Subject: Screwdriving cells, 60 a year

Hello,

We run assembly work inside our customers' plants and build our own equipment for it. Putting screws into cover panels by hand is our slowest job. Please design us a screwdriving cell: a six-axis arm with a driver, a screw feeder and a fixture, on a cabinet that rolls from site to site. We need 60 a year.

The arm must carry 3 kg at its flange and reach 580 mm to the wrist centre. The flange is ISO 9409-1-31.5-4-M5, because our other tools fit it. The work is an ABS panel of 306.6 × 204.6 × 3 mm with a finger notch 60 mm wide in each short side. Its four 2.5 mm holes lie on 280 × 184 mm and take M3 × 6 cross-recess pan-head screws, tightened to 0.4 N·m. Bad screws must be kept out of the work. An operator loads the panel standing, so it should lie 1.0 to 1.3 m above the floor.

With the arm parked, the cell must pass a door 1.2 m wide and 2.0 m high and weigh no more than 350 kg. It must then stand level on uneven floors. The halls are dry, at 10 to 35 °C, with 230 V on a 10 A socket and air at 6 bar.

No cable or hose may hang along the arm. Our own fitters do the repairs: they must be able to exchange an arm on site with hand tools, and buy each motor and gear singly from a catalogue. The electrics must follow EN 60204-1. We put our own guard round the cell and need a connection for its door switch and buttons.

We aim at €38,000 a cell, everything included, and want to spend little on tooling, because panels change.

Regards,
Equipment manager

**Design reasoning**

**What the panel and the doorway ask**

Three load cases size the cell: 3 kg held at full stretch, the arm's peak torque thrown into its foot, and the push on a screw. The doorway and the 350 kg limit size the cabinet. The price aim and the small tooling budget rule out moulds and dies at 60 a year.

**Which arm, and where it stands**

| Choice | Taken | Alternative | Why the alternative loses |
|---|---|---|---|
| Arm | Own castings round catalogue motors and reducers | Complete bought arm | Its drives usually come only as the arm maker's spares, and the fitters want single catalogue parts |
| Place on the table | 165 mm right of the middle, 185 mm behind it | Middle | At the nest's height the base is 87 mm in radius, and the nest's edge lies 81.5 mm from the middle: they clash |
| Motors of axes 3 and 5 | Beside the reducer, with a belt | In line | Motor 3 would end about 170 mm from the arm's middle; with the belt, the cover over axis 3 ends at 102 mm |
| Tabletop, 30 mm | Aluminium, 81 kg | Steel, 235 kg | The cell would weigh about 455 kg |
| Elbow, wrist and tilt covers, connector box, bin | Sintered nylon | Injection moulded | Five shapes would need five moulds for 60 cells a year |

The links are 270 mm from axis 2 to axis 3, then 302 mm forward and 70 mm up to the wrist centre: 270 + √(302² + 70²) = 580 mm.

**Six joints at full stretch**

Strain wave reducers give 50:1 to 120:1 in one stage. I take the load's centre as 0.10 m from the wrist centre, which is about where the driver tool has its own. Link masses are estimates until the first arm is weighed.

| Axis | Needed, N·m | Motor × ratio, before losses | Reducer, rated | Joint, rated / peak |
|---|---|---|---|---|
| 1 | 2.6 kg·m² × 22 rad/s² = 57, to reach 250°/s in 0.2 s | 0.64 × 120 = 77 | 87 | 57 / 170 |
| 2 | 3·9.81·0.68 + 12·9.81·0.27 = 52, holding | 0.95 × 120 = 114 | 87 | 85 / 217 |
| 3 | 3·9.81·0.41 + 6·9.81·0.15 = 21, holding | 0.48 × 100 = 48 | 31 | 31 / 70 |
| 4 | 3·9.81·0.10 = 3 | 0.16 × 80 = 12.8 | 7.8 | 7.8 / 23 |
| 5 | 3 | 0.16 × 100 = 16 | 5 | 5 / 11 |
| 6 | 3 | 0.10 × 50 = 5 | 3.5 | 3.5 / 8.3 |

Axis 2 can throw its 217 N·m into reducer 1 as tilt, so that reducer has a wide crossed roller bearing, good for 258 N·m in service and 1,500 N·m at rest. With the arm upright, the moving links also push back at axis 2, with about 217 / 2.6 × 5.3 kg·m = 440 N. That adds at most 440 × 0.158 = 70 N·m at the bearing and 136 N·m at the table, so full acceleration would bring 217 + 70 = 287 N·m to the bearing and pass its service figure. The controller therefore holds axis 2 to 70% of its peak torque, set before the arm first runs at full speed, which makes its starts slower. That torque already carries the arm's weight, so about 0.7 × (217 + 70) = 201 N·m reaches the bearing. As the masses are estimates, this is to be tested on the first arm. Ball bearings on the cable side support axes 2 and 3, so the lower arm holds each joint from both sides. Aluminium outgrows steel as the arm warms. The seat of the 125 mm outer ring is therefore 0.07 mm under size, and the ring drops into a heated casting.

The elbow belt runs at 30 N a span. That loads the motor's shaft with 60 N, of the 78 N that its frame bears. Neither span goes slack below 60 N × 19.1 mm = 1.15 N·m at the motor, and the joint's peak asks for 70 / 100 = 0.7 N·m, or about 1.07 N·m with the reducer's losses. That is only 7% short of slack, on an assumed efficiency, so the losses must be measured and the spans set tighter if need be, to 39 N at most.

Axes 1 to 3 end on steel stops under cushions. On axis 2 the drive's peak alone loads the pin with 217 / 0.053 = 4.1 kN.

**A soft push on the screw**

The driver stands 137 mm beside axis 6 and rides on a linear guide, pressed down by a spring of 79,000·1.1⁴ / (8·8.4³·11) = 2.2 N/mm. The spring pushes with 13 N at rest and 22 N after the 4 mm that a seated screw takes, and the driver's weight adds about 7 N. Another 10 mm of travel remains for a screw that hasn't started.

A suction nozzle carries the screw. At 0.6 bar below atmosphere, its 5 mm bore pulls with 19.6 mm² × 0.06 N/mm² = 1.2 N, far more than an M3 × 6 weighs. Bad screws are tipped out at a notched plate on a small bin.

**The panel at hand height**

Castors, pads, frame and table add up to 125 + 10 + 810 + 30 = 975 mm. Posts, plate and rests lift the panel's top to 1,122 mm. The nest locates the panel with 0.2 mm of play on each side, behind a 30° lead-in. A guided 40 mm cylinder raises it 20 mm for driving, with π/4·40²·0.6 = 754 N against a push of about 30 N.

**Leads through the joints**

Power, encoder pairs, tool wires and a vacuum hose run inside the arm. Round axis 1 they roll as a loop in a 26 mm trough between the motor's tower and the base's wall. Round axis 4 they coil 3.5 turns on a 34 mm shaft in a 76 mm bore, and round axis 5 they lie like a clock spring. A rotary feed-through serves the tool.

The cabinet's leads rise through the table and latch into a shelf behind the base, so nothing hangs below the arm's foot.

**Materials and processes for sixty a year**

| Pieces | Material | Process | What it asks of the shape |
|---|---|---|---|
| Base, swing plate, shoulder, lower arm, its support and covers, elbow housing, wrist fork | Aluminium A356 | Sand cast, sent out for T6, milled | Draft, and 2 mm or more of stock on machined faces |
| Tilt housing, driver clamp, nozzle holder | Aluminium 6061-T6 | Milled from a block | Access from few sides |
| Table | Aluminium 6061-T6 | Routed, drilled, tapped | One flat thickness |
| Adapter, fixture, nest and tool plates | Aluminium 6061-T6 | Laser cut, milled | One thickness each |
| Forearm shaft, trunnion, motor flanges | Aluminium 6061-T6 | Turned, drilled | Round steps |
| Input shafts, tool flange | Steel C45 | Turned, milled | Round steps |
| Frame | Steel S235 tube | Sawn, welded, powder coated | Square cuts |
| Doors, side panels | Steel DC01, 1.5 mm | Laser cut, folded | Inner bend radius of one thickness |
| Elbow, wrist and tilt covers, connector box, bin | PA12 | Sintered, painted | No draft needed |

A base milled from solid would start as a 15 kg block, which is why the large links are cast. Motors, reducers, bearings, belts, castors, feeder, lift, driver and controllers are bought.

**Building a cell and exchanging an arm**

The welded frame gets its castors and controls first, then the table with its stations. Drive 1 and the base's harness go into the base on the bench. The arm is then built outward, link by link, and the doors come last.

To exchange an arm, the fitter unplugs the connector plate, slides off its box, unlatches four plugs and an air hose, and undoes four M10 screws. Dowels place the next arm.

**Against the brief**

- **Payload 3 kg:** to be tested. Holding torques are within ratings, on estimated masses.
- **Reach 580 mm:** met. The farthest hole needs 464 mm. With the tool pointing to the front, the nearest hole folds the elbow to 69.6° of its 70°, so that point should be taught with the tool turned.
- **Flange:** met, with the feed-through taken off. A pin left standing in the flange would shut out tools without a hole for it. The 5 mm pin is therefore fixed 7 mm deep in the feed-through, with retaining compound, and reaches 5 mm into the flange without any, so both come off together.
- **Screws at 0.4 N·m:** open, and to be tested on panels. The spindle is rated 0.45 N·m, but the screw pulls with about 0.4 / (0.2·0.003) = 670 N, and 2.4 mm of ABS thread strips near π·3·2.4·25 = 570 N. The buyer must be asked for a boss, an insert or a lower torque.
- **Bad screws:** to be tested.
- **Loading height:** met, 1.12 m.
- **Doorway:** met, 1.06 m wide over castors and stop button, and 1.80 m high with the forearm level and the tool pointing down.
- **350 kg:** met by estimate, about 300 kg: table 81, frame 82, sheet steel 53, controller 28.5, and some 60 for arm, stations and the rest.
- **Uneven floors:** to be tested. Each castor has a levelling foot.
- **10 to 35 °C:** to be tested. At 35 °C the panel outgrows the nest by about 0.3 of its 0.4 mm of play, so we need its length tolerance.
- **Supplies:** met. The cell draws 900 W and up to 4.5 A of the socket's 10 A, and its valves work at 6 bar.
- **No leads along the arm:** met. Their flexing life must be tested on the first arm.
- **Exchange on site:** to be tested. Removing the box unplugs the encoder battery, so the axes are zeroed again at their marks. An error of 0.2 mm there, at 70 mm radius, makes 1.7 mm at full reach, so the points must be taught again.
- **Single catalogue drives:** not shown yet. Each motor and reducer is a separate bought unit, but still needs a maker's order number.
- **EN 60204-1:** to be tested. Doors lock with a key, and the frame, its doors and side panels, the table and the arm's motors are earthed.
- **Guard connection:** met, by a socket for the door switch and a second set of buttons.
- **€38,000 and little tooling:** not costed. Prices for castings and bought units must be gathered before release. Castings, sintered covers, folded sheet and bought units serve the price. The eight cast shapes need patterns, but a new panel asks only for a new nest, cut and milled from plate.

Three weak spots remain open. With axis 5 bent, the tool can reach the forearm, and only the controller prevents it, so its collision model must first be proved at low speed. Axes 4 to 6 have no hard stops. Axes 4 and 5 must get them, as an overrun would tear their leads. The stops of axes 1 to 3 must be renewed after a crash at speed.

design.py (build123d, millimetres) builds the pieces and their assembly, and ends with product, the parts list, where each made piece names the folder of its shop programs. Its other words: bodies: what moves as one, the first standing still; joins: how the copies of a body hold; joints: a tree, each at 0 in the pose drawn; stops: copies that meet at the end of a range; couples: gears, screws, belts and cables; springs: their two ends; order: each copy with the way it comes from, and how far; show: about six seconds of the product at work; yearly: how many are made in a year; spec: the ratings, loads, sizes and flows of such a product; drives: what moves each axis; tools: tool points with their payload; harnesses: wires and cables with their ends, holds and runs, cut to length; tolerances: datums, sizes and fits that matter, by piece. Part 1 of 6:

FILE: design.py
"""Screwdriving cell: a six-axis arm (3 kg, 580 mm) with driver, feeder and fixture on a castered cabinet."""

from collections import namedtuple
from contextlib import contextmanager
from functools import cache
from math import acos, atan2, copysign, cos, degrees, hypot, pi, radians, sin, sqrt, tan

from build123d import *


# ---------------------------------------------------------------------------------------------- features

ADD, CUT, KEEP = Mode.ADD, Mode.SUBTRACT, Mode.INTERSECT
UPWARD = (Align.CENTER, Align.CENTER, Align.MIN)
WAYS = {"+X": (1, 0, 0), "-X": (-1, 0, 0), "+Y": (0, 1, 0), "-Y": (0, -1, 0), "+Z": (0, 0, 1), "-Z": (0, 0, -1)}
PITCH = {3: 0.5, 4: 0.7, 5: 0.8, 6: 1.0, 8: 1.25, 10: 1.5}  # ISO metric coarse
CLEAR = {3: 3.4, 4: 4.5, 5: 5.5, 6: 6.6, 8: 9, 10: 11}  # ISO 273 medium
POINT = 0.3  # height of a drill's point, in diameters
STOCK = 2  # machining stock on castings
DRAFT = 1.2
LEAD = 0.5  # lead-in chamfer
EDGE = 0.4  # chamfer on cut edges that a hand meets
SLIP = 0.04  # play of a pilot, taken off the shaft
PRESS = 0.02  # interference of a bearing's outer ring; the input shafts have a quarter of it
PIN_PRESS, PIN_OVER = 0.03, 0.01  # a pressed pin's hole is reamed under size; an m6 pin is ground over size
PIN_SLIP = 0.02  # the piece that goes over a pair of dowels is reamed this much over size
PIN_POSITION = 0.03  # zone for each hole of a pair of dowels, which are reamed in one set-up
PIN_SLOT = 1  # in bought units and in sheet, the second pin stands in a slot this much longer than wide
WARM = 0.0004  # aluminium outgrows steel by this share when the arm has warmed by 40 K
FLOAT = 1  # end play of a support bearing's inner ring
FLARE = 30  # slope of a lead-in for the work

# A machined feature. way: the side that the tool comes from; at: its mouths; cored: the size that is there before.
Cut = namedtuple("Cut", "kind way at size depth cored", defaults=(0,))
# A turned piece along Z: steps of (diameter, from, to), outside and inside.
Turned = namedtuple("Turned", "outside inside", defaults=((),))
# A folded sheet: its face lies on z = 0, and folds {side: Fold} rise from it.
# A fold's holes are (along, up, diameter), or (along, up, (width, height, radius)) for a window.
Sheet = namedtuple("Sheet", "width height t folds")
Fold = namedtuple("Fold", "height holes lip", defaults=((), 0))


def facing(way, at=(0, 0, 0)):
    return Plane(origin=at, x_dir=(0, 1, 0) if "X" in way else (1, 0, 0), z_dir=WAYS[way])


def spots(way, centre, pairs):
    plane = facing(way, centre)
    return [tuple(plane.from_local_coords((u, v, 0))) for u, v in pairs]


def polar(radius, angle):
    return radius * cos(radians(angle)), radius * sin(radians(angle))


def ring(way, centre, pcd, count, start=0):
    return spots(way, centre, [polar(pcd / 2, start + 360 * k / count) for k in range(count)])


def corners(u, v):
    return [(-u / 2, -v / 2), (u / 2, -v / 2), (u / 2, v / 2), (-u / 2, v / 2)]


def grid(way, centre, u, v):
    return spots(way, centre, corners(u, v))


def level(points, **new):
    """The same pattern at another x, y or z."""
    return [tuple(new.get(name, old) for name, old in zip("xyz", p)) for p in points]


def rods(way, points, d, length, mode=ADD, taper=0):
    with Locations(*[facing(way, p).location for p in points]):
        if taper:
            Cone(d / 2, d / 2 - length * tan(radians(taper)), length, align=UPWARD, mode=mode)
        else:
            Cylinder(d / 2, length, align=UPWARD, mode=mode)


def rod(way, at, d, length, mode=ADD, taper=0):
    rods(way, [at], d, length, mode, taper)


def block(x, y, z, r=0, along=Axis.Z, mode=ADD):
    """A box between the limits x, y and z, with the edges along one axis rounded."""
    box = Solid.make_box(*(abs(b - a) for a, b in (x, y, z)), Plane((min(x), min(y), min(z))))
    add(box.fillet(r, box.edges().filter_by(along)) if r else box, mode=mode)


def break_edges(plate):
    """Chamfers the outlines of a plate's lowest and highest face."""
    levels = plate.faces().sort_by(Axis.Z)
    chamfer(levels[0].outer_wire().edges() + levels[-1].outer_wire().edges(), EDGE)


def spun(points, mode=ADD):
    """Revolves a profile of (radius, z) about Z."""
    with BuildSketch(Plane.XZ) as profile:
        Polygon(*[p for k, p in enumerate(points) if p != points[k - 1]], align=None)
    revolve(profile.sketch, Axis.Z, mode=mode)


def rounded(plane, width, height, r):
    with BuildSketch(plane) as outline:
        RectangleRounded(width, height, r)
    return outline.sketch


def hull(plane, circles):
    """The outline round circles of (u, v, radius), listed anticlockwise."""
    pairs = list(zip(circles, circles[1:] + circles[:1]))
    normals = [degrees(atan2(b[1] - a[1], b[0] - a[0]) - acos((a[2] - b[2]) / hypot(b[0] - a[0], b[1] - a[1]))) for a, b in pairs]
    on = lambda c, angle: Vector(c[:2]) + Vector(polar(c[2], angle))
    with BuildSketch(plane) as outline:
        with BuildLine():
            for k, (a, b) in enumerate(pairs):
                start, end = normals[k - 1], normals[k]
                ThreePointArc(on(a, start), on(a, start + (end - start) % 360 / 2), on(a, end))
                Line(on(a, end), on(b, end))
        make_face()
    return outline.sketch


def sector(plane, radius, start, end):
    with BuildSketch(plane) as outline:
        with BuildLine():
            arc = CenterArc((0, 0), radius, start, end - start)
            Polyline(arc @ 1, (0, 0), arc @ 0)
        make_face()
    return outline.sketch


def cutter(cut):
    """What one feature takes away, below its mouth at z = 0, or above it for a face."""
    kind, _, _, size, depth, cored = cut
    drilled = lambda d, deep: [(d / 2, -deep), (0, -deep - POINT * d)]
    with BuildPart() as tool:
        if kind == "face":
            Box(*size, depth, align=UPWARD)
        elif kind == "recess":
            extrude(rounded(Plane.XY, *size), -depth)
        elif kind == "flare":
            extrude(rounded(Plane.XY.offset(-depth), *size), depth, taper=-FLARE)
        elif kind == "keyway":
            with BuildSketch():
                SlotOverall(size[1], size[0], rotation=90)
            extrude(amount=-depth)
        elif kind == "countersink":
            spun([(0, 0), (size / 2, 0), (size / 2 - depth, -depth), (0, -depth)])
        elif kind == "spigot":
            spun([(size / 2 - LEAD, 0), (size / 2, -LEAD), (size / 2, -depth), (cored / 2, -depth), (cored / 2, 0)])
        elif kind == "seat":
            spun([(0, 0), (size / 2 + LEAD, 0), (size / 2, -LEAD), (size / 2, -depth), (0, -depth)])
        elif kind in ("pocket", "counterbore"):
            rod("-Z", (0, 0, 0), size, depth)
        elif kind in ("drill", "dowel"):  # a dowel's hole is reamed to its bottom, in a jig
            spun([(0, 0), (size / 2, 0), *drilled(size, depth)])
        else:
            core, more = pilot(cut)
            spun([(0, 0), (size / 2, 0), (size / 2, -depth), (core / 2, -depth), *drilled(core, depth + more)])
    return tool.part


def pilot(cut):
    """The drill ahead of a tap or reamer, and how much deeper it goes."""
    return (cut.size - PITCH[cut.size], 2 * PITCH[cut.size]) if cut.kind == "tap" else (round(cut.size - 0.2, 1), 1)


def zero_mark(way, at):
    """A dimple that lines up with its fellow across the joint when the axis stands at zero"""
    return Cut("drill", way, [at], 2.5, 0.6)


def machine(cuts):
    for cut in cuts:
        tool = cutter(cut)
        with Locations(*[facing(cut.way, p).location for p in cut.at]):
            add(tool, mode=CUT)


def contour(steps, side):
    """(radius, z) along turned steps, with each outer corner chamfered. side: 1 outside, -1 in a bore."""
    points = []
    for k, (d, start, end) in enumerate(steps):
        for z, way, other in ((start, 1, k - 1), (end, -1, k + 1)):
            rise = side * (d - steps[other][0]) / 2 if 0 <= other < len(steps) else 2
            edge = min(LEAD, rise / 4, (end - start) / 4, d / 16)
            points += [(d / 2 - side * edge, z), (d / 2, z + way * edge)][::way] if rise > 0 else [(d / 2, z)]
    return points


def turn(shape):
    ends = [(0, shape.outside[0][1]), (0, shape.outside[-1][2])]
    spun(contour(shape.outside, 1) + (contour(shape.inside, -1) or ends)[::-1])


def fold_edge(sheet, side):
    """A fold's turn about z, its distance from the middle, and its length."""
    across, along, beside = (sheet.width, sheet.height, "Y") if "X" in side else (sheet.height, sheet.width, "X")
    relief = 2 * sheet.t if any(beside in other for other in sheet.folds) else 0
    return {"+X": 0, "+Y": 90, "-X": 180, "-Y": 270}[side], across / 2, along - 2 * relief


def sheet_face(sheet):
    """The limits in x and y of what stays flat. Every bend's inner radius is one thickness."""
    reach = lambda side, size: size / 2 - 2 * sheet.t * (side in sheet.folds)
    return (-reach("-X", sheet.width), reach("+X", sheet.width)), (-reach("-Y", sheet.height), reach("+Y", sheet.height))


def fold_up(sheet, cutouts=None):
    t = sheet.t
    block(*sheet_face(sheet), (0, t))
    for side, (high, holes, lip) in sheet.folds.items():
        angle, out, length = fold_edge(sheet, side)
        with BuildPart() as flange:
            with BuildSketch(Plane.XZ):
                with BuildLine():
                    RadiusArc((out - 2 * t, 0), (out, 2 * t), -2 * t)
                    RadiusArc((out - 2 * t, t), (out - t, 2 * t), -t)
                    Line((out - 2 * t, 0), (out - 2 * t, t))
                    if lip:
                        Line((out, 2 * t), (out, high - 2 * t))
                        Line((out - t, 2 * t), (out - t, high - 2 * t))
                        RadiusArc((out, high - 2 * t), (out - 2 * t, high), -2 * t)
                        RadiusArc((out - t, high - 2 * t), (out - 2 * t, high - t), -t)
                        Polyline((out - 2 * t, high), (out - lip, high), (out - lip, high - t), (out - 2 * t, high - t))
                    else:
                        Polyline((out, 2 * t), (out, high), (out - t, high), (out - t, 2 * t))
                make_face()
            extrude(amount=length / 2, both=True)
            for along, up, d in holes:
                if isinstance(d, tuple):
                    extrude(rounded(facing("-X", (out, along, up)), *d), t, mode=CUT)
                else:
                    rod("-X", (out, along, up), d, t, CUT)
        add(flange.part, rotation=(0, 0, angle))
    if cutouts:
        extrude(cutouts, t, mode=CUT)


def holes(*groups):
    """A sketch of round holes: (diameter, [(x, y), ...]) for each size."""
    with BuildSketch() as sketch:
        for d, points in groups:
            with Locations(*[p[:2] for p in points]):
                Circle(d / 2)
    return sketch.sketch


def threads(way, points, d, depth, pitch=None, male=False):
    return [{"male": male, "d": d, "pitch": pitch or PITCH[d], "from": list(p), "to": list(Vector(p) - Vector(WAYS[way]) * depth)}
            for p in points]


# ---------------------------------------------------------------------------------------------- bought drive parts

# AC servo motors with brake and absolute encoder: the flange's face is z = 0, the shaft points up
Motor = namedtuple("Motor", "watts torque frame corner spigot pcd shaft shaft_length stator brake encoder grams")
MOTOR_300 = Motor(300, 0.95, 60, 80, 50, 70, 14, 25, 61, 22, 18, 1550)
MOTOR_200 = Motor(200, 0.64, 60, 80, 50, 70, 14, 25, 52, 22, 18, 1350)
MOTOR_150 = Motor(150, 0.48, 40, 54, 30, 46, 8, 20, 69, 20, 16, 750)
MOTOR_50 = Motor(50, 0.16, 40, 54, 30, 46, 8, 20, 44, 20, 16, 520)
MOTOR_30 = Motor(30, 0.1, 40, 54, 30, 46, 8, 20, 38, 22, 12, 430)
MOTOR_FLANGE, MOTOR_SPIGOT, SHAFT_FLAT = 6, 2.5, 0.5
# Power plugs by frame, all for 600 V: kind, width, height, depth. Mini-Fit bears 9 A a contact, Micro-Fit 5 A.
POWER_PLUGS = {60: ("Mini-Fit 2x3", 13.8, 9.6, 9), 40: ("Micro-Fit 2x3", 9.9, 6.9, 6)}
KEY, KEY_DEEP = (2, 8), 1.2  # DIN 6885 A, in the 8 mm shafts that carry pulleys

# Strain wave units, sizes 25 and 17 of the high-torque series: the flange's back is z = 0, the output looks up
Gear = namedtuple("Gear", "size ratio rated od flange pcd count screw body length pilot pilot_length cup "
                          "out out_pcd out_count out_screw bore bearing shaft shaft_end grams race", defaults=(0,))
GEAR_25 = Gear(25, 120, 87, 107, 10, 96, 8, 5, 86, 44, 67, 4, 61, 63, 46, 8, 6, 20, 16, 14, 8, 1500)
# The whole arm stands on reducer 1, whose rollers run on an 85 mm circle: 258 N m of tilt in service, 1500 N m at rest
GEAR_25_WIDE = GEAR_25._replace(flange=20, race=82, grams=1900)
GEAR_17 = Gear(17, 100, 31, 79, 8, 71, 6, 4, 61, 34, 48, 3, 43, 45, 27, 6, 5, 12, 13, 8, 7, 680)
GEAR_14 = Gear(14, 80, 7.8, 73, 8, 65, 6, 4, 56, 30, 38, 3, 34, 38, 19, 6, 4, 8, 11, 8, 7, 520)
GEAR_11 = Gear(11, 100, 5, 55, 6, 49, 6, 3, 42, 20, 32, 2, 28, 32, 13.5, 6, 3, 6.5, 9, 8, 7, 190)
GEAR_11_FAST = GEAR_11._replace(ratio=50, rated=3.5)
OUTPUT_PROUD = 3  # the output flange stands out of the housing
PLUG_T = 4  # a plug in the output's bore keeps the grease in

# Ball bearings: bore, outside, width. All have C3 clearance, for tight seats in aluminium; those that support axes 2 to 5 float
BEARING_2, BEARING_3, BEARING_4, BEARING_5 = (100, 125, 13), (50, 65, 7), (60, 78, 10), (40, 52, 7)
BEARING_608, BEARING_688, BEARING_GAP = (8, 22, 7), (8, 16, 4), 3
SEAL_14, SEAL_8 = (14, 24, 7), (8, 16, 5)

# Toothed belts on two equal pulleys, set to 30 N and 12 N a span, so that the peak pulls of 56 N and 18 N leave neither slack.
# They load the motors' shafts with 60 N and 24 N, of the 78 N that a 40 mm frame bears
Belt = namedtuple("Belt", "pitch teeth centres width tooth land back")
BELT_3 = Belt(3, 40, 144, 9, 0.9, 0.38, 0.8)
BELT_5 = Belt(2, 30, 104, 6, 0.6, 0.25, 0.4)


def motor_can(m, top, length):
    block((-m.frame / 2, m.frame / 2), (-m.frame / 2, m.frame / 2), (top - length, top))
    with Locations((0, 0, top - length)), PolarLocations(m.pcd / 2 + 6, 4, 45):  # room for the screws and their key
        Box(20, 40, length, align=UPWARD, mode=CUT)


def motor_sockets(m):
    """The mouths of the power socket and the encoder socket; both look along +x."""
    return (m.frame / 2 - 7, 0, -m.stator - m.brake + 6.5), (m.frame / 2 - 7, 0, -m.stator - m.brake - m.encoder / 2)


def shrunk_seat(bearing):
    """Still tight in a warm arm; the ring drops into the heated casting."""
    return round(bearing[1] * (1 - WARM) - PRESS, 2)


def sliding_journal(bearing):
    """Still free in a warm arm, and greased: the reducer's own bearing fixes the axis endways."""
    return round(bearing[0] * (1 - WARM) - 0.01, 2)


def keyway(z):
    return Cut("keyway", "-X", [(-4, 0, z)], KEY, KEY_DEEP)


def make_key():
    with BuildPart() as key:
        with BuildSketch():
            SlotOverall(KEY[1], KEY[0], rotation=90)
        extrude(amount=KEY[0])
    return key.part


def make_motor_stator(m):
    with BuildPart() as stator:
        block((-m.frame / 2, m.frame / 2), (-m.frame / 2, m.frame / 2), (-MOTOR_FLANGE, 0))
        rod("-Z", (0, 0, 0), m.corner, MOTOR_FLANGE, KEEP)
        motor_can(m, -MOTOR_FLANGE, m.stator - MOTOR_FLANGE)
        rod("+Z", (0, 0, 0), m.spigot - SLIP, MOTOR_SPIGOT)
        rods("-Z", ring("+Z", (0, 0, 0), m.pcd, 4, 45), CLEAR[4], MOTOR_FLANGE, CUT)
        rod("+Z", (0, 0, -m.stator), m.frame / 2 + 1, m.stator - 10, CUT)
        Hole(m.shaft / 2 + 0.03)
    return stator.part


def make_motor_rotor(m):
    tail = m.stator + m.brake + 5
    with BuildPart() as rotor:
        rod("+Z", (0, 0, -tail), m.shaft, tail + m.shaft_length)
        rod("+Z", (0, 0, 1 - m.stator), m.frame / 2, m.stator - 11.2)  # magnets
        rod("+Z", (0, 0, -m.stator - 4), m.frame - 14, 3)  # brake disc
        rod("+Z", (0, 0, -tail), m.frame / 2, 1)  # code disc
        block((m.shaft / 2 - SHAFT_FLAT, m.shaft), (-m.shaft, m.shaft), (m.shaft_length - 10, m.shaft_length), mode=CUT)
        rod("-Z", (0, 0, m.shaft_length), end_screw(m.shaft), 9, CUT)
        if m in (MOTOR_150, MOTOR_50):
            machine([keyway(m.shaft_length - 1 - KEY[1] / 2)])
    return rotor.part


def make_motor_brake(m):
    (x, _, z), (_, wide, high, deep) = motor_sockets(m)[0], POWER_PLUGS[m.frame]
    with BuildPart() as brake:
        motor_can(m, -m.stator, m.brake)
        rod("-Z", (0, 0, -m.stator), m.frame - 12, 4.2, CUT)
        Hole(m.shaft / 2 + 0.03, m.stator + m.brake)
        block((x, m.frame), (-m.frame, m.frame), (z - 6.5, z + 7), mode=CUT)
        extrude(rounded(facing("-X", (x, 0, z)), wide + 0.4, high + 0.4, 0.2), deep + 0.1, mode=CUT)  # power socket
    return brake.part


def make_motor_encoder(m):
    x, _, z = motor_sockets(m)[1]
    top = (0, 0, -m.stator - m.brake)
    with BuildPart() as cap:
        rod("-Z", top, m.frame - 6, m.encoder)
        fillet(cap.edges().sort_by(Axis.Z)[0], m.frame / 10)
        rod("-Z", top, m.frame / 2 + 1, 5.5, CUT)
        block((x, m.frame), (-m.frame, m.frame), (z - m.encoder, z + m.encoder), mode=CUT)
        block((x - 2, x), (-4.6, 4.6), (z - 2.3, z + 2.3), mode=CUT)  # JST GH socket, 6 ways
    return cap.part


def end_screw(shaft):
    return 4 if shaft > 10 else 3


def gear_race(g, play):
    """The vee in which the crossed rollers run, from the inside outward."""
    r, middle, vee = g.out / 2 + play, g.length - g.bearing * 0.72, g.bearing / 6
    if not g.race:
        return [(r, middle - vee), (r + vee, middle), (r, middle + vee)]
    wide, low, high = g.race / 2 + play, 6 - play, g.flange - 3 + play
    middle = (low + high) / 2
    return [(r, low), (wide, low), (wide, middle - vee), (wide + vee, middle), (wide, middle + vee), (wide, high), (r, high)]


def make_gear_housing(g):
    top, o_ring = g.length - OUTPUT_PROUD, g.pilot / 2 + 2
    with BuildPart() as housing:
        spun([(g.cup / 2 + 0.05, -g.pilot_length), (g.cup / 2 + 0.05, 4), (g.out / 2 + 0.05, 4), *gear_race(g, 0.05),
              (g.out / 2 + 0.05, top - 1.5), (g.out / 2 + 3, top - 1.5), (g.out / 2 + 3, top), (g.body / 2 - LEAD, top),
              ((g.body - SLIP) / 2, top - LEAD), ((g.body - SLIP) / 2, g.flange), (g.od / 2, g.flange), (g.od / 2, 0),
              (o_ring + 1.4, 0), (o_ring + 1.4, 0.8), (o_ring, 0.8), (o_ring, 0),
              ((g.pilot - SLIP) / 2, 0), ((g.pilot - SLIP) / 2, -g.pilot_length)])
        rods("+Z", ring("+Z", (0, 0, 0), g.pcd, g.count), CLEAR[g.screw], g.flange, CUT)
    return housing.part


def make_gear_output(g):
    """The flexspline cup on the inner ring of the crossed roller bearing."""
    floor, wall = g.length - g.bearing, g.cup / 2 - 0.5
    root = min(floor, gear_race(g, 0)[0][1])
    with BuildPart() as output:
        spun([(g.bore / 2, floor), (wall, floor), (wall, 1 - g.pilot_length), (g.cup / 2, 1 - g.pilot_length), (g.cup / 2, root),
              (g.out / 2, root), *gear_race(g, 0), ((g.out - SLIP) / 2, g.length - OUTPUT_PROUD),
              ((g.out - SLIP) / 2, g.length), (g.bore / 2, g.length)])
        rods("-Z", ring("+Z", (0, 0, g.length), g.out_pcd, g.out_count), g.out_screw, g.bearing - 2, CUT)
    return output.part


def make_wave_generator(g):
    low, r, hub = 1 - g.pilot_length, g.cup / 2 - 0.55, g.shaft / 2 + 4
    with BuildPart() as bore:
        rod("+Z", (0, 0, low), g.shaft + 0.02, g.shaft_end - low)
        block((g.shaft / 2 - SHAFT_FLAT + 0.01, g.shaft), (-g.shaft, g.shaft), (g.shaft_end - 7, g.shaft_end), mode=CUT)
    with BuildPart() as cam:
        spun([(0, low), (0.8 * r, low), (0.8 * r, low + 1), (0.92 * r, low + 1), (0.92 * r, low), (r, low), (r, 4), (0.92 * r, 4),
              (0.92 * r, 3), (0.8 * r, 3), (0.8 * r, 4), (hub, 4), (hub, g.shaft_end + 2), (0, g.shaft_end + 2)])
        add(bore.part, mode=CUT)
        Hole(CLEAR[end_screw(g.shaft)] / 2)
    return cam.part


def make_o_ring(g):
    with BuildPart() as cord:
        with Locations((0, 0, 0.3)):
            Torus(g.pilot / 2 + 2.7, 0.5)
    return cord.part


def make_sealing_plug(bore):
    with BuildPart() as plug:
        turn(Turned([(bore + 0.3, 0, PLUG_T)]))
        rod("+Z", (0, 0, 0), bore - 1.7, PLUG_T - 1, CUT)
    return plug.part


def bearing_race(size, play):
    bore, od, width = size
    r, ball = bore / 2 + (od - bore) / 6 + play, (od - bore) / 6
    return [(r, 0), (r, width / 2 - ball), (r + ball, width / 2), (r, width / 2 + ball), (r, width)]


def make_inner_ring(size):
    with BuildPart() as inner:
        spun([(size[0] / 2, 0), *bearing_race(size, 0), (size[0] / 2, size[2])])
    return inner.part


def make_outer_ring(size):
    with BuildPart() as outer:
        spun([(size[1] / 2, 0), *bearing_race(size, 0.05), (size[1] / 2, size[2])])
        for way, z in (("+Z", 0), ("-Z", size[2])):  # the shields lie below the faces
            rod(way, (0, 0, z), size[1] - (size[1] - size[0]) / 3, 0.3, CUT)
    return outer.part


def make_shaft_seal(size):
    r, outer, width = size[0] / 2, size[1] / 2, size[2]
    with BuildPart() as seal:
        spun([(r + 1, 0), (outer, 0), (outer, width), (outer - 1, width), (outer - 1, 1.2), (r + 2, 1.2),
              (r + 1.4, width - 1), (r - 0.15, width - 1), (r - 0.15, width - 2)])
    return seal.part


def belt_radius(b):
    return b.pitch * b.teeth / (2 * pi)


def make_pulley(b):
    r, length = belt_radius(b) - b.land, b.width + 2
    with BuildPart() as pulley:
        with BuildSketch():
            Circle(r)
            with PolarLocations(r, b.teeth, 90):
                Circle(b.tooth + 0.05, mode=CUT)
        extrude(amount=length)
        rods("+Z", [(0, 0, 0), (0, 0, length - 0.7)], 2 * r + 4, 0.7)
        Hole(4.01)
        block((-5, 0), (-KEY[0] / 2, KEY[0] / 2), (0, length), mode=CUT)
        rod("+X", (0, 0, length / 2), 3, r + 1, CUT)
    return pulley.part


def make_belt(b):
    """Round pulleys at the origin and at x = centres."""
    r, count = belt_radius(b) - b.land, round(b.centres / b.pitch)
    wrap = [polar(r, 90 + 360 * k / b.teeth) for k in range(1, b.teeth // 2)]
    teeth = [(k * b.pitch, side * r) for k in range(count + 1) for side in (1, -1)] + wrap + [(b.centres - u, v) for u, v in wrap]
    with BuildPart() as belt:
        with BuildSketch(Plane.XY.offset(1)):
            with Locations(*teeth):
                Circle(b.tooth)
            with Locations((b.centres / 2, 0)):
                SlotCenterToCenter(b.centres, 2 * r + 0.2, mode=KEEP)
            with BuildSketch(mode=Mode.PRIVATE) as band, Locations((b.centres / 2, 0)):
                SlotCenterToCenter(b.centres, 2 * (belt_radius(b) + b.back))
                SlotCenterToCenter(b.centres, 2 * r, mode=CUT)
            add(band.sketch)
        extrude(amount=b.width)
    return belt.part


# The stops of axes 1 to 3 are steel under a cushion. They bear the drives' peak torques, and are renewed after a crash at speed
STOP_PIN, STOP_DEEP, BUFFER_D, BUFFER_H = 10, 18, 16, 12
# A stop segment stands on a reducer's flange, under the screws at these angles, whose heads are sunk into the shoulder's only
Segment = namedtuple("Segment", "gear outer half high screws sunk")
SHOULDER_STOP, ELBOW_STOP, STOP_PAD_T = Segment(GEAR_25, 60, 60.5, 17, (-45, 0, 45), 7), Segment(GEAR_17, 41, 40, 15, (-30, 30), 0), 4
CLAMP_RING_T = 3  # steel rings spread the load of the output screws of axes 1 to 3 over the castings
CLIP_BAND, CLIP_REACH = 1.2, 12  # P-clips: the band's thickness, and from the bundle to the screw


def make_stop_buffer():
    with BuildPart() as sleeve:
        turn(Turned([(BUFFER_D, 0, BUFFER_H)], [(STOP_PIN - 0.3, 0, BUFFER_H)]))
    return sleeve.part


def segment_outline(s):
    with BuildSketch() as outline:
        add(sector(Plane.XY, s.outer, -s.half, s.half))
        Circle(s.gear.body / 2 + 0.5, mode=CUT)
        fillet(outline.vertices(), 0.5)
    return outline.sketch


def segment_cuts(s):
    seats = [(*polar(s.gear.pcd / 2, angle), s.high - s.sunk) for angle in s.screws]
    wells = [Cut("pocket", "+Z", level(seats, z=s.high), 12, s.sunk)] if s.sunk else []
    return [Cut("drill", "+Z", seats, CLEAR[s.gear.screw], s.high - s.sunk + 0.5), *wells]


def stop_segment(s):
    with BuildPart() as segment:
        extrude(segment_outline(s), s.high)
        machine(segment_cuts(s))
    return segment.part


def make_shoulder_stop():
    return stop_segment(SHOULDER_STOP)


def make_elbow_stop():
    return stop_segment(ELBOW_STOP)


def make_stop_pad():
    with BuildPart() as pad:
        block((GEAR_17.body / 2 + 1, ELBOW_STOP.outer - 0.5), (-STOP_PAD_T / 2, STOP_PAD_T / 2), (1, ELBOW_STOP.high))
    return pad.part


def clamp_ring_outline(g):
    with BuildSketch() as outline:
        Circle(g.out_pcd / 2 + g.out_screw)
        add(holes((g.out_pcd - 2 * g.out_screw, [(0, 0)]), (CLEAR[g.out_screw], ring("+Z", (0, 0, 0), g.out_pcd, g.out_count))), mode=CUT)
    return outline.sketch


def clamp_ring(g):
    with BuildPart() as plate:
        extrude(clamp_ring_outline(g), CLAMP_RING_T)
    return plate.part


def make_large_clamp_ring():
    return clamp_ring(GEAR_25)


def make_small_clamp_ring():
    return clamp_ring(GEAR_17)


def make_p_clip(d):
    """The screw stands at the origin, and the bundle runs along y."""
    centre = (-CLIP_REACH, -5, d / 2 + CLIP_BAND)
    with BuildPart() as clip:
        block((-CLIP_REACH, 4.5), (-5, 5), (0, 2 * CLIP_BAND))
        rod("+Y", centre, d + 2 * CLIP_BAND, 10)
        rod("+Y", centre, d, 10, CUT)
        Hole(2.2)
    return clip.part


# Screw heads by standard and thread: diameter, height, key. In arm and tool they are class 12.9, set with medium threadlocker.
HEADS = {"ISO4762": {3: (5.5, 3, 2.5), 4: (7, 4, 3), 5: (8.5, 5, 4), 6: (10, 6, 5), 8: (13, 8, 6), 10: (16, 10, 8)},
         "ISO7380": {3: (5.7, 1.65, 2), 4: (7.6, 2.2, 2.5), 5: (9.5, 2.75, 3), 6: (10.5, 3.3, 4)}}
NUTS = {3: (5.5, 2.4), 4: (7, 3.2), 5: (8, 4.7), 6: (10, 5.2)}  # ISO 4032: across flats, height
PANEL_NUTS = {10: (12, 3), 12: (17, 4), 16: (19, 4), 20: (24, 4), 22: (27, 5), 30: (34, 4)}
RIVET_NUTS, RIVET_HEAD = {4: (6, 9, 10, 4.5), 5: (7, 10, 12, 5.5)}, 1  # hole, head, length under the head, thread; the head's height
STUD_L, STUD_NECK = 16, 2  # ISO 13918 PT, M5


def hexagon(across, low, high, mode=ADD):
    with BuildSketch(Plane.XY.offset(low)) as outline:
        RegularPolygon(across / 2, 6, major_radius=False)
    extrude(outline.sketch, high - low, mode=mode)


def make_screw(standard, d, length):
    head, high, key = HEADS[standard][d] if standard in HEADS else (0, 0, d / 2)
    with BuildPart() as screw:
        crown = [(head / 2, 0.2 * high), (0.42 * head, 0.65 * high), (0.28 * head, high)] if standard == "ISO7380" else [(head / 2, high)]
        spun([(0, -length), (0.4 * d, -length), (d / 2, 0.1 * d - length), (d / 2, 0), (head / 2, 0), *crown, (0, high)])
        hexagon(key, 0.4 * high if head else -d / 2, high, CUT)
    return screw.part


def make_nut(d, across, high):
    with BuildPart() as nut:
        hexagon(across, 0, high)
        Hole(d / 2)
    return nut.part


def make_rivet_nut(d):
    hole, head, length, thread = RIVET_NUTS[d]
    with BuildPart() as nut:  # setting folds its neck to a collar behind the wall
        turn(Turned([(hole, -length, 0), (head, 0, RIVET_HEAD)], [(d, -length, thread - length), (d + 0.6, thread - length, RIVET_HEAD)]))
    return nut.part


def make_weld_stud():
    with BuildPart() as stud:
        rod("+Z", (0, 0, 0), 6.5, 1)
        turn(Turned([(4.5, 0, STUD_NECK), (5, STUD_NECK, STUD_L)]))
    return stud.part


def make_dowel(d, length):
    with BuildPart() as pin:
        turn(Turned([(d, 0, length)]))
    return pin.part


# ---------------------------------------------------------------------------------------------- arm
# Each link is drawn with the arm at its zero: x forward, z up, the drives on the -y side and the cables on the +y side.

AXIS_2, LOWER_ARM, ELBOW_OFFSET, FOREARM, WRIST = 290, 270, 70, 302, 72
POSE = (18, 5, 12, 0, 73, -61)
# The tool stands back beside the wrist, so the controller's collision model keeps it off the forearm while axis 5 is bent
LIMITS = ((-165, 165), (-110, 110), (-110, 70), (-160, 160), (-120, 120), (-400, 400))
SPEEDS = (250, 250, 250, 320, 320, 420)
WALL = 6  # of the castings

# Base
FOOT, FOOT_T, FOOT_BOLTS, FOOT_BLEND = 180, 14, 150, 7
BASE_R, BASE_TOP, BASE_FLOOR = 89, 163, 8
NECK_X, NECK_W, NECK_TOP = -102, 120, 140
CROWN_W, CROWN_Z = NECK_W - 14, (136, 148)  # runs from the base's barrel over the neck and the connector box
TOWER_R, LOOP_R = 54, 80  # the harness rolls between the tower and the wall
OUTPUT_1 = 172
MOUNT_1 = OUTPUT_1 - GEAR_25.length
FLANGE_25_T, FLANGE_25_PILOT, FLANGE_14_T, FLANGE_14_PILOT, FLANGE_SPIGOT = 14, 86, 10, 58, 3
TOWER_TOP = MOUNT_1 - FLANGE_25_T
STOP_1, STOP_FLAT = (78, 0, BASE_TOP), 70
LOOP_START = 218
BASE_CLIP = (*polar(61, LOOP_START), BASE_FLOOR)
BASE_BOLTS = grid("+Z", (0, 0, FOOT_T), FOOT_BOLTS, FOOT_BOLTS)
BASE_DOWELS = [(55, -82, 0), (55, 82, 0)]
BOX_MIDDLE = 73
BOX_SCREWS = grid("-X", (NECK_X, 0, BOX_MIDDLE), 100, 106)
BOARD_SIZE, BOARD_HOLES, BOARD_T, BOARD_MIDDLE = (80, 56), (72, 48), 1.6, 93
BOARD_SCREWS = grid("-X", (NECK_X, 0, BOARD_MIDDLE), *BOARD_HOLES)
BASE_EARTHS = [(NECK_X, y, 44) for y in (-42, 42)]  # for the protective earth, and for the leads' screens
# The cabinet's leads rise through the table under the connector box, and plug into a shelf inside it
SHELF_Z, SHELF, SHELF_SCREWS = 34, (44, 78), [(NECK_X, y, 8) for y in (-30, 30)]
SHELF_X = NECK_X - SHELF[0] / 2
CABLE_WINDOW, TAPE_T = ((-95, -30), (-16, 34), (16, 60)), 0.3  # in wall and tower; the slide tape on both
BASE_CUTS = [
    Cut("face", "-Z", [(-8, 0, 0)], (FOOT + 28, FOOT + 4), 5),
    Cut("drill", "-Z", level(BASE_BOLTS, z=0), CLEAR[10], FOOT_T + 2),
    Cut("ream", "-Z", BASE_DOWELS, 6 + PIN_SLIP, 9),
    Cut("tap", "-Z", level([BASE_CLIP], z=0), 4, BASE_FLOOR + 2),
    Cut("face", "+Z", [(0, 0, BASE_TOP)], (2 * BASE_R, 2 * BASE_R), STOCK),
    Cut("pocket", "+Z", [(0, 0, TOWER_TOP + STOCK)], 2 * TOWER_R + 4, STOCK, 80),
    Cut("seat", "+Z", [(0, 0, TOWER_TOP)], FLANGE_25_PILOT, 24, 80),
    Cut("tap", "+Z", ring("+Z", (0, 0, TOWER_TOP), GEAR_25.pcd, GEAR_25.count), 5, 13),
    Cut("ream", "+Z", [STOP_1], STOP_PIN - PIN_PRESS, STOP_DEEP),
    Cut("counterbore", "+Z", level(BASE_BOLTS, z=FOOT_T + 1), 20, 1 + STOCK),
    Cut("face", "-X", [(NECK_X, 0, CROWN_Z[1] / 2)], (NECK_W + 10, CROWN_Z[1] + 6), 4.5),
    Cut("tap", "-X", BOX_SCREWS, 4, 10),
    Cut("tap", "-X", BOARD_SCREWS, 3, 8),
    Cut("tap", "-X", BASE_EARTHS, 5, 13),
    Cut("tap", "-X", SHELF_SCREWS, 4, 10),
    zero_mark("-X", (-86.2, 0, BASE_TOP - 7)),
]


@cache
def base_body():
    with BuildPart() as body:
        with BuildSketch(Plane.XZ) as foot:
            Polygon((0, -STOCK), (FOOT, -STOCK), (FOOT, FOOT_T), (BASE_R - 1, FOOT_T), (BASE_R - 1, 2 * FOOT_T), (0, 2 * FOOT_T), align=None)
            fillet(foot.vertices().sort_by_distance((BASE_R, FOOT_T))[0], FOOT_BLEND)
        revolve(axis=Axis.Z)
        extrude(rounded(Plane.XY.offset(-STOCK), FOOT, FOOT, 14), 3 * FOOT_T, taper=DRAFT, mode=KEEP)
        rod("+Z", (0, 0, -STOCK), 2 * BASE_R + 1, BASE_TOP + 2 * STOCK, taper=DRAFT)
        neck = rounded(facing("+Z", ((NECK_X - 4.5) / 2, 0, -STOCK)), 4.5 - NECK_X, NECK_W + 4, 4)
        extrude(neck, NECK_TOP + STOCK, taper=DRAFT)
        with BuildPart():  # crown
            extrude(rounded(facing("+Z", (NECK_X, 0, CROWN_Z[0])), 132, CROWN_W, 30), CROWN_Z[1] - CROWN_Z[0], taper=30)
            extrude(neck, CROWN_Z[1] + STOCK, taper=DRAFT, mode=KEEP)
    return body.part


def stop_boss(skin):
    block((STOP_FLAT - skin, BASE_R), (-45, 45), (BASE_TOP - 24 - skin, BASE_TOP + STOCK), mode=CUT)


@cache
def base_room():
    with BuildPart() as pocket:  # behind the board
        block((NECK_X - 20, -60), (-52, 52), (16, NECK_TOP - 8), 6, Axis.X)
        rod("+Z", (0, 0, 0), 2 * (LOOP_R + WALL), BASE_TOP, CUT)
        rods("+X", level(BOX_SCREWS, x=NECK_X - 5), 14, 60, CUT)
        rods("+X", level(BOARD_SCREWS, x=NECK_X - 5), 8, 40, CUT)
        rods("+X", level(BASE_EARTHS, x=NECK_X - 5), 11, 40, CUT)
    with BuildPart() as room:
        spun([(TOWER_R, BASE_FLOOR + 2), (TOWER_R + 2, BASE_FLOOR), (LOOP_R - 1, BASE_FLOOR), (LOOP_R + 2, BASE_FLOOR + 3),
              (LOOP_R, BASE_TOP + STOCK), (LOOP_R - 2, BASE_TOP + 25), (0, BASE_TOP + 25), (0, -25), (TOWER_R - 9, -25),
              (TOWER_R - 7, 0), (TOWER_R - 7, TOWER_TOP - 32), (41, TOWER_TOP - 16), (41, TOWER_TOP + STOCK),
              (TOWER_R, TOWER_TOP + STOCK)])
        stop_boss(0)
        block(*CABLE_WINDOW, 8, Axis.X)
        add(pocket.part)
    return room.part


def make_base():
    with BuildPart() as base:
        add(base_body())
        add(base_room(), mode=CUT)
        machine(BASE_CUTS)
    return base.part


def loop_wall(skin):
    with BuildPart() as room:
        spun([(0, BASE_FLOOR + 3), (LOOP_R + 2 - skin, BASE_FLOOR + 3), (LOOP_R - skin, BASE_TOP + STOCK), (0, BASE_TOP + STOCK)])
        stop_boss(skin)
    return room.part


def make_wall_tape():
    with BuildPart() as tape:
        add(loop_wall(0))
        add(loop_wall(TAPE_T), mode=CUT)
        rod("+Z", (0, 0, BASE_TOP - 1), 2 * BASE_R, 2 * STOCK, CUT)
        block(*CABLE_WINDOW, 8, Axis.X, CUT)
    return tape.part


def make_tower_tape():
    with BuildPart() as tape:
        rod("+Z", (0, 0, BASE_FLOOR + 3), 2 * (TOWER_R + TAPE_T), TOWER_TOP - BASE_FLOOR - 4)
        Hole(TOWER_R)
        block(*CABLE_WINDOW, 8, Axis.X, CUT)
    return tape.part


# Connector box and its plate
BOX_END, BOX_Z, BOX_CROWN, BOX_WALL = -186, (10, CROWN_Z[0]), CROWN_Z[1], 3
PLATE_SIZE, PLATE_T, PLATE_X = (86, 102), 2, BOX_END + 5
PLATE_SCREWS = grid("-X", (PLATE_X, 0, BOX_MIDDLE), 76, 92)
# Sockets: place on the plate, thread
BRAKE_SOCKET, SERVICE_SOCKET, USER_SOCKET = ((-15, -20), 30), ((21, -24), 20), ((21, 6), 20)
AIR_PORTS, AIR_THREAD = [(u, 32) for u in (-24, -8, 8, 24)], 10
BATTERY_AT, BATTERY_EARS = (-15, 11), 24


def make_connector_box():
    half, low, high = NECK_W / 2, *BOX_Z
    with BuildPart() as box:
        block((BOX_END, NECK_X), (-half, half), BOX_Z, 7, Axis.X)
        fillet(box.faces().sort_by(Axis.X)[0].edges(), 3)
        with BuildPart():  # crown
            extrude(rounded(facing("+Z", (NECK_X, 0, high)), 132, CROWN_W, 30), BOX_CROWN - high, taper=30)
            block((BOX_END, NECK_X), (-half, half), (high, BOX_CROWN), mode=KEEP)
        block((PLATE_X + 7, NECK_X), (BOX_WALL - half, half - BOX_WALL), (low + BOX_WALL, high - BOX_WALL), 4, Axis.X, CUT)
        block((BOX_END + 28, NECK_X - BOX_WALL), (17 - half, half - 17), (high - 5, BOX_CROWN - BOX_WALL), 20, mode=CUT)
        rods("-X", BOX_SCREWS, 14.5, NECK_X - PLATE_X)
        extrude(rounded(facing("-X", (PLATE_X, 0, BOX_MIDDLE)), PLATE_SIZE[0] + 1, PLATE_SIZE[1] + 1, 6.5), 5, mode=CUT)
        extrude(rounded(facing("+X", (PLATE_X, 0, BOX_MIDDLE)), 78, 84, 6), 8, mode=CUT)
        rods("-X", BOX_SCREWS, CLEAR[4], 8, CUT)
        rods("-X", level(BOX_SCREWS, x=NECK_X - 8), 8, NECK_X - BOX_END, CUT)
        block((NECK_X - SHELF[0] - 4, NECK_X + 10), (-SHELF[1] / 2 - 1, SHELF[1] / 2 + 1), (low, low + BOX_WALL), 6, mode=CUT)  # slides past the leads
        rods("+X", PLATE_SCREWS, 4, 7, CUT)  # for heat-set inserts
    return box.part


def connector_plate_outline():
    sockets = [(d + 0.4, [at]) for at, d in (BRAKE_SOCKET, SERVICE_SOCKET, USER_SOCKET)]
    ears = [(BATTERY_AT[0] + side * BATTERY_EARS / 2, BATTERY_AT[1]) for side in (-1, 1)]
    with BuildSketch() as plate:
        RectangleRounded(*PLATE_SIZE, 6)
        add(holes(*sockets, (AIR_THREAD + 0.4, AIR_PORTS), (CLEAR[3], ears + [(y, z - BOX_MIDDLE) for _, y, z in PLATE_SCREWS])), mode=CUT)
    return plate.sketch


def make_connector_plate():
    with BuildPart() as plate:
        extrude(connector_plate_outline(), PLATE_T)
    return plate.part


# Receptacles whose ears snap into the shelf, and whose plugs latch: kind, place, size
COUPLINGS = {"arm power": ("Mini-Fit 2x10", (7, -9), (9.6, 43.2)), "link": ("Micro-Fit 2x4", (7, 24), (6.9, 12.9)),
             "wrist power": ("Micro-Fit 2x10", (-11, -18), (6.9, 30.9)), "tool": ("Micro-Fit 2x5", (-11, 10), (6.9, 15.9))}
AIR_COUPLING, WINDOW_PLAY = (-11, 28), 0.2
PLUG_BRACKET = Sheet(*SHELF, 1.5, {"+X": Fold(SHELF_Z - 2, [(y, SHELF_Z - z, CLEAR[4]) for _, y, z in SHELF_SCREWS])})


def plug_bracket_cutouts():
    with BuildSketch() as cutouts:
        add(holes((AIR_THREAD + 0.4, [AIR_COUPLING])))
        for _, at, size in COUPLINGS.values():
            with Locations(at):
                RectangleRounded(*(side + WINDOW_PLAY for side in size), 0.2)
    return cutouts.sketch


def make_plug_bracket():
    with BuildPart() as bracket:
        fold_up(PLUG_BRACKET, plug_bracket_cutouts())
    return bracket.part


SOCKET_TAIL = 12


def make_socket(d):
    """A round panel socket with thread d; the panel's face is z = 0."""
    with BuildPart() as socket:
        turn(Turned([(d, -SOCKET_TAIL, 0), (d + 5, 0, 2.5), (d - 1, 2.5, 11)]))
        rod("-Z", (0, 0, 11), d - 5, 6, CUT)
        rods("+Z", ring("+Z", (0, 0, 5), d / 5, 3) + ring("+Z", (0, 0, 5), d / 2, 9), 1.5, 4)
        block((-1, 1), (d / 2 - 4, d / 2 - 2), (5, 10))  # key
    return socket.part


def make_bulkhead(d, hose_d):
    """A push-in union for an air hose, with thread d."""
    with BuildPart() as union:
        turn(Turned([(d, -SOCKET_TAIL, 0), (d - 1, 0, 7)]))
        hexagon(d + 2, 0, 3)
        Hole(hose_d / 2)
    return union.part


def make_blanking_plug():
    with BuildPart() as plug:
        turn(Turned([(3.04, -10, 0), (5, 0, 2)]))
    return plug.part


def make_battery():
    with BuildPart() as pack:
        block((-16, 16), (-8, 8), (0, 20), 4, Axis.X)
        rods("+Z", [(side * BATTERY_EARS / 2, 0, 0) for side in (-1, 1)], 3, 7, CUT)
    return pack.part


def make_encoder_board():
    with BuildPart() as board:
        Box(*BOARD_SIZE, BOARD_T, align=UPWARD)
        with GridLocations(*BOARD_HOLES, 2, 2):
            Hole(1.6)
    return board.part


# Flanges between motor and reducer, drawn in the reducer's coordinates
def motor_flange(g, m, thick, pilot_d, seal):
    back = -thick - FLANGE_SPIGOT
    shape = Turned([(pilot_d - 2 * SLIP, back, -thick), (g.od, -thick, 0)],
                   [(m.spigot, back, back + 3), (seal[1] - 4, back + 3, back + 4.5), (seal[1], back + 4.5, -g.pilot_length - 0.3),
                    (g.pilot, -g.pilot_length - 0.3, 0)])
    cuts = [Cut("tap", "-Z", motor_screws(m, back), 4, 7.5),
            Cut("drill", "-Z", ring("+Z", (0, 0, -thick), g.pcd, g.count), CLEAR[g.screw], thick + 1)]
    return shape, cuts


def motor_screws(m, z):
    return ring("+Z", (0, 0, z), m.pcd, 4 if m.frame > 40 else 2, 45)


LARGE_FLANGE, LARGE_FLANGE_CUTS = motor_flange(GEAR_25, MOTOR_200, FLANGE_25_T, FLANGE_25_PILOT, SEAL_14)
SMALL_FLANGE, SMALL_FLANGE_CUTS = motor_flange(GEAR_14, MOTOR_50, FLANGE_14_T, FLANGE_14_PILOT, SEAL_8)


def make_large_motor_flange():
    with BuildPart() as flange:
        turn(LARGE_FLANGE)
        machine(LARGE_FLANGE_CUTS)
    return flange.part


def make_small_motor_flange():
    with BuildPart() as flange:
        turn(SMALL_FLANGE)
        machine(SMALL_FLANGE_CUTS)
    return flange.part


# Swing plate
SWING_R, SWING_LOW, SWING_WEB, SWING_TOP = 105, 165, 179, 187
DUST_RING = (176, 202, 5)
DUST_SCREWS = ring("-Z", (0, 0, SWING_LOW), 192, 4, 45)
SHOULDER_PCD = 170
SHOULDER_SCREWS = [(*polar(SHOULDER_PCD / 2, back + a), SWING_TOP) for back in (0, 180) for a in (-45, -15, 15, 45)]
SHOULDER_DOWELS = ring("+Z", (0, 0, SWING_TOP), SHOULDER_PCD, 2)
SWING_CLIP, SWING_PASSAGE = (-50, 0, SWING_LOW), (*polar(48, 140), SWING_TOP)
POST_AT, POST_H, POST_FLATS = (CLIP_REACH, 37, SWING_TOP), 57, 10  # carries the clip under motor 2
SWING_CUTS = [
    Cut("face", "+Z", [(0, 0, SWING_TOP)], (2 * SWING_R, 2 * SWING_R), STOCK),
    Cut("pocket", "+Z", [SWING_PASSAGE], 22, 10),
    Cut("drill", "+Z", ring("+Z", (0, 0, SWING_TOP), GEAR_25.out_pcd, GEAR_25.out_count), CLEAR[6], 19),
    Cut("tap", "+Z", [*SHOULDER_SCREWS, POST_AT], 6, 11),
    Cut("ream", "+Z", SHOULDER_DOWELS, 6, 9),
    Cut("face", "-Z", [(0, 0, SWING_LOW)], (2 * SWING_R, 2 * SWING_R), STOCK),
    Cut("seat", "-Z", [(0, 0, OUTPUT_1 - 2)], GEAR_25.out, 2),
    Cut("tap", "-Z", DUST_SCREWS, 3, 8),
    Cut("tap", "-Z", [SWING_CLIP], 4, 9),
]
SWING_MARKS = [zero_mark("-X", (1.3 - SWING_R, 0, SWING_LOW + 4))]


@cache
def swing_plate_body():
    low, top = SWING_LOW - STOCK, SWING_TOP + STOCK
    with BuildPart() as body:
        with BuildSketch(Plane.XZ) as section:
            Polygon((0, OUTPUT_1 - 2), (35, OUTPUT_1 - 2), (37, SWING_WEB), (90, SWING_WEB), (91, low), (SWING_R - 2, low),
                    (SWING_R, SWING_WEB), (SWING_R - 1.5, SWING_TOP - 4), (SWING_R - 11, top), (0, top), align=None)
            fillet(section.vertices().filter_by_position(Axis.Y, SWING_WEB - 1, SWING_TOP - 3).sort_by(Axis.X)[:-1], 3)
        revolve(axis=Axis.Z)
        extrude(rounded(facing("-Z", (-70, 0, SWING_WEB + 1)), 51, 22, 4), SWING_WEB + 1 - low, taper=2)  # rib that meets the stop
    return body.part


def make_swing_plate():
    with BuildPart() as plate:
        add(swing_plate_body())
        machine(SWING_CUTS + SWING_MARKS)
    return plate.part


def dust_ring_outline():
    with BuildSketch() as outline:
        Circle(DUST_RING[1] / 2)
        Circle(DUST_RING[0] / 2, mode=CUT)
    return outline.sketch


DUST_RING_CUTS = [Cut("drill", "+Z", level(DUST_SCREWS, z=DUST_RING[2]), CLEAR[3], DUST_RING[2] + 1)]


def make_dust_ring():
    with BuildPart() as dust_ring:
        extrude(dust_ring_outline(), DUST_RING[2])
        machine(DUST_RING_CUTS)
    return dust_ring.part


# Shoulder
BARREL_R, BARREL_HALF, SHOULDER_NECK, SHOULDER_FOOT, SHOULDER_SEAT = 68, 53, 66, 92, 194
NECK_RIB, BARREL_BEAD = (16, 2.5), 4  # width and height of the rib up the neck's front and back; width of the bead round the barrel
MIDDLE_RIB, OUTER_RIB, RIB_TOE = (48, 11, 28), (48, 11, 22), (83, 7, 11)  # y, width and height at the ends of the ribs down the foot's sides
FOOT_RIBS = {-32: OUTER_RIB, 0: MIDDLE_RIB, 32: OUTER_RIB}  # the cheeks clear the outer ones while the stop's buffer is squeezed
CHEEK, RIM = 55, 78  # inner face and rim of the lower arm's cheeks

OUTPUT_2 = -70
MOUNT_2 = OUTPUT_2 + GEAR_25.length
BULKHEAD_2 = MOUNT_2 + FLANGE_25_T
SHOULDER_CUTS = [
    Cut("face", "-Z", [(0, 0, SWING_TOP)], (2 * SHOULDER_FOOT + 4, 2 * SHOULDER_FOOT + 4), 5),
    Cut("drill", "-Z", SHOULDER_SCREWS, CLEAR[6], 12),
    Cut("ream", "-Z", SHOULDER_DOWELS, 6 + PIN_SLIP, 11),
    Cut("counterbore", "+Z", level(SHOULDER_SCREWS, z=SHOULDER_SEAT + 5), 13, 5),
    Cut("pocket", "-Y", [(0, -BARREL_HALF, AXIS_2)], 125, SHOULDER_STOP.high + 1, 118),  # track of the stop
    Cut("pocket", "-Y", [(0, BULKHEAD_2 - STOCK, AXIS_2)], GEAR_25.od + 1, STOCK, 80),
    Cut("seat", "-Y", [(0, BULKHEAD_2, AXIS_2)], FLANGE_25_PILOT, 14, 80),
    Cut("face", "+Y", [(0, CHEEK + BEARING_2[2], AXIS_2)], (110, 110), STOCK),
    Cut("spigot", "+Y", [(0, CHEEK + BEARING_2[2], AXIS_2)], sliding_journal(BEARING_2), BEARING_2[2] + FLOAT, 108),
]
SHOULDER_DEEP_CUTS = [Cut("tap", "-Y", ring("-Y", (0, BULKHEAD_2, AXIS_2), GEAR_25.pcd, GEAR_25.count), 5, 14)]
SHOULDER_MARKS = [zero_mark("-X", (0.5 - BARREL_R, 4 - BARREL_HALF, AXIS_2))]


@cache
def shoulder_body():
    with BuildPart() as body:
        rod("+Z", (0, 0, SWING_TOP), 2 * SHOULDER_NECK, AXIS_2 - SWING_TOP)
        block((-BARREL_R, BARREL_R), (1 - BARREL_HALF, BARREL_HALF - 1), (0, AXIS_2), mode=KEEP)
        with BuildSketch(Plane.XZ) as foot:
            Polygon((0, SWING_TOP - 5), (SHOULDER_FOOT, SWING_TOP - 5), (SHOULDER_FOOT, SHOULDER_SEAT - 1), (74, SHOULDER_SEAT + 3),
                    (50, SHOULDER_SEAT + 19), (0, SHOULDER_SEAT + 19), align=None)
            fillet(foot.vertices().filter_by_position(Axis.X, 70, 80), 8)
        revolve(axis=Axis.Z)
        extrude(rounded(facing("+Y", (0, 0, SWING_TOP + 96)), 200, 200, 4), SHOULDER_FOOT + 1, both=True, taper=DRAFT, mode=KEEP)  # draft under the foot
        for way in ("+Y", "-Y"):
            rod(way, (0, 0, AXIS_2), 2 * BARREL_R + 1, BARREL_HALF, taper=DRAFT)
            rod(way, (0, 0, AXIS_2), 2 * BARREL_R + 3, BARREL_BEAD / 2, taper=15)
        ribs = rounded(facing("+Y", (0, 0, (SWING_TOP + AXIS_2) / 2)), 2 * (SHOULDER_NECK + NECK_RIB[1]), AXIS_2 - SWING_TOP - 4, 6)
        extrude(ribs, NECK_RIB[0] / 2, both=True, taper=3)
        for x, root in FOOT_RIBS.items():
            for side in (-1, 1):
                loft([rounded(facing("+Y", (x, side * y, SWING_TOP + high / 2)), wide, high, 3) for y, wide, high in (root, RIB_TOE)])
        rod("+Y", (0, BARREL_HALF, AXIS_2), BEARING_2[0] + 5, CHEEK + BEARING_2[2] + STOCK - BARREL_HALF, taper=DRAFT)
    return body.part


@cache
def shoulder_room():
    inner, face = BARREL_R - 7, (0, BULKHEAD_2 - STOCK, AXIS_2)
    with BuildPart() as room:
        rod("+Z", (0, 0, SWING_TOP - 28), 2 * (SHOULDER_NECK - WALL), AXIS_2 - SWING_TOP + 18)
        block((-BARREL_R, BARREL_R), (7 - BARREL_HALF, BARREL_HALF - 7), (0, AXIS_2), mode=KEEP)
        rod("-Y", (0, 0, AXIS_2), 2 * BARREL_R - 2, BARREL_HALF, CUT)
        rod("+Y", (0, 0, AXIS_2), 2 * inner, BARREL_HALF - 7)  # motor's side
        rod("+Y", (0, BARREL_HALF - 8, AXIS_2), 91, 50, taper=DRAFT)
        rod("+Y", face, FLANGE_25_PILOT - 2 * STOCK, 20)
        rod("-Y", face, 2 * inner, 62, taper=DRAFT)  # reducer's side
    return room.part


def make_shoulder():
    with BuildPart() as shoulder:
        add(shoulder_body())
        add(shoulder_room(), mode=CUT)
        machine(SHOULDER_CUTS + SHOULDER_DEEP_CUTS + SHOULDER_MARKS)
    return shoulder.part


CLIP_POST_CUTS = [Cut("tap", "-Z", [(0, 0, 0)], 6, 10), Cut("tap", "+Z", [(0, 0, POST_H)], 4, 10)]


def make_clip_post():
    with BuildPart() as post:
        hexagon(POST_FLATS, 0, POST_H)
        machine(CLIP_POST_CUTS)
    return post.part


# Lower arm, its support and their covers; axis 2 is the origin
HUB_R, TIP_R, FLANK_R, TRAY_WALL = 70, 50, 1000, 5
FLANK_Z = ((FLANK_R + HUB_R) ** 2 - (FLANK_R + TIP_R) ** 2 + LOWER_ARM ** 2) / (2 * LOWER_ARM)
FLANK_X = sqrt((FLANK_R + HUB_R) ** 2 - FLANK_Z ** 2)
CROSS_BOX, CROSS_R, CROSS_RIBS = (94, 80), 24, (-9, 9)
MOTOR_3_Z, MOTOR_3_Y, PULLEY_3_Y = LOWER_ARM - BELT_3.centres, -69, -79
MOTOR_PLATE, MOTOR_PLATE_SLOTS, MOTOR_PLATE_T = (60, 70), (40, 58), 4
JACK_BAR, JACK_L, JACK_SEAT = 10, 30, (0, MOTOR_3_Y + 2, MOTOR_3_Z + 43)  # the block whose screw pushes motor 3 off to tighten its belt
JACK_SCREWS, JACK_AXIS = [(JACK_BAR / 2, 0, z) for z in (-9, 9)], JACK_SEAT[1] - MOTOR_3_Y + (MOTOR_PLATE_T - JACK_BAR) / 2
STOP_2 = (0, -CHEEK, 53)
COVER_SCREWS = [(side * x, z) for side in (-1, 1) for x, z in
                [*[(FLANK_X - sqrt((FLANK_R + 8) ** 2 - (z - FLANK_Z) ** 2), z) for z in (58, 180)], (30, LOWER_ARM + 30)]]
SUPPORT_SCREWS = grid("+Y", (0, CHEEK, MOTOR_3_Z), 66, 52)
SUPPORT_DOWELS = ring("+Y", (0, CHEEK, MOTOR_3_Z), 76, 2)
SUPPORT_CLIPS = [(CLIP_REACH, CHEEK + WALL, z) for z in (104, 188)]
MOTOR_3_SCREWS = grid("-Y", (0, MOTOR_3_Y, MOTOR_3_Z), *MOTOR_PLATE_SLOTS[::-1])
ARM_FACE = (2 * HUB_R + 4, LOWER_ARM + HUB_R + TIP_R + 4)
ARM_MIDDLE = (LOWER_ARM + TIP_R - HUB_R) / 2
LOWER_ARM_CUTS = [
    Cut("face", "-Y", [(0, -RIM, ARM_MIDDLE)], ARM_FACE, STOCK),
    Cut("recess", "-Y", [(0, MOTOR_3_Y - STOCK, MOTOR_3_Z)], (82, 74, 10), STOCK),
    Cut("drill", "-Y", ring("-Y", (0, -RIM, 0), GEAR_25.out_pcd, GEAR_25.out_count), CLEAR[6], 13),
    Cut("tap", "-Y", [(x, -RIM, z) for x, z in COVER_SCREWS], 4, 10),
    Cut("tap", "-Y", MOTOR_3_SCREWS, 4, 10),
    Cut("recess", "-Y", level([JACK_SEAT], y=JACK_SEAT[1] - STOCK), (JACK_L + 14, JACK_BAR + 8, 6), STOCK),
    Cut("tap", "-Y", [(x, *JACK_SEAT[1:]) for _, _, x in JACK_SCREWS], 4, 8),
    Cut("face", "+Y", [(0, CHEEK, MOTOR_3_Z)], (100, 90), STOCK),
    Cut("face", "+Y", [(0, -CHEEK, LOWER_ARM)], (90, 90), STOCK),
    Cut("pocket", "+Y", [(0, -CHEEK, 0)], GEAR_25.body + 1.5, -OUTPUT_2 - 2 - CHEEK),
    Cut("seat", "+Y", [(0, OUTPUT_2 + 2, 0)], GEAR_25.out, 2),
    Cut("seat", "+Y", [(0, -CHEEK, LOWER_ARM)], GEAR_17.pilot, 3.5),
    Cut("pocket", "+Y", [(0, -CHEEK - 3.5, LOWER_ARM)], 18, 20),
    Cut("seat", "+Y", [(0, -CHEEK - 3.5, LOWER_ARM)], BEARING_608[1] - PRESS, 2 * BEARING_608[2] + BEARING_GAP + 0.5, 18),
    Cut("tap", "+Y", ring("+Y", (0, -CHEEK, LOWER_ARM), GEAR_17.pcd, GEAR_17.count), 4, 14),
    Cut("ream", "+Y", [STOP_2], STOP_PIN - PIN_PRESS, STOP_DEEP),
    Cut("tap", "+Y", SUPPORT_SCREWS, 6, 14),
    Cut("ream", "+Y", SUPPORT_DOWELS, 6 + PIN_SLIP, 10),
]
LOWER_ARM_MARKS = [zero_mark("-X", (-HUB_R, -CHEEK - 4, 0)), zero_mark("+X", (TIP_R, -CHEEK - 4, LOWER_ARM))]


def arm_outline(plane, inset):
    """Round ends about axes 2 and 3, and two hollow flanks; v runs along the arm."""
    centre = Vector(FLANK_X, FLANK_Z)
    low = centre.normalized() * (HUB_R - inset)
    high = Vector(0, LOWER_ARM) + (centre - Vector(0, LOWER_ARM)).normalized() * (TIP_R - inset)
    with BuildSketch(plane) as outline:
        with BuildLine():
            ThreePointArc((-low.X, low.Y), (0, inset - HUB_R), low)
            RadiusArc(low, high, FLANK_R + inset)
            ThreePointArc(high, (0, LOWER_ARM + TIP_R - inset), (-high.X, high.Y))
            RadiusArc((-high.X, high.Y), (-low.X, low.Y), FLANK_R + inset)
        make_face()
    return outline.sketch


def side_plane(y):
    """Looks outward from the middle, with v along z."""
    return Plane(origin=(0, y, 0), x_dir=(-1 if y > 0 else 1, 0, 0), z_dir=(0, y, 0))
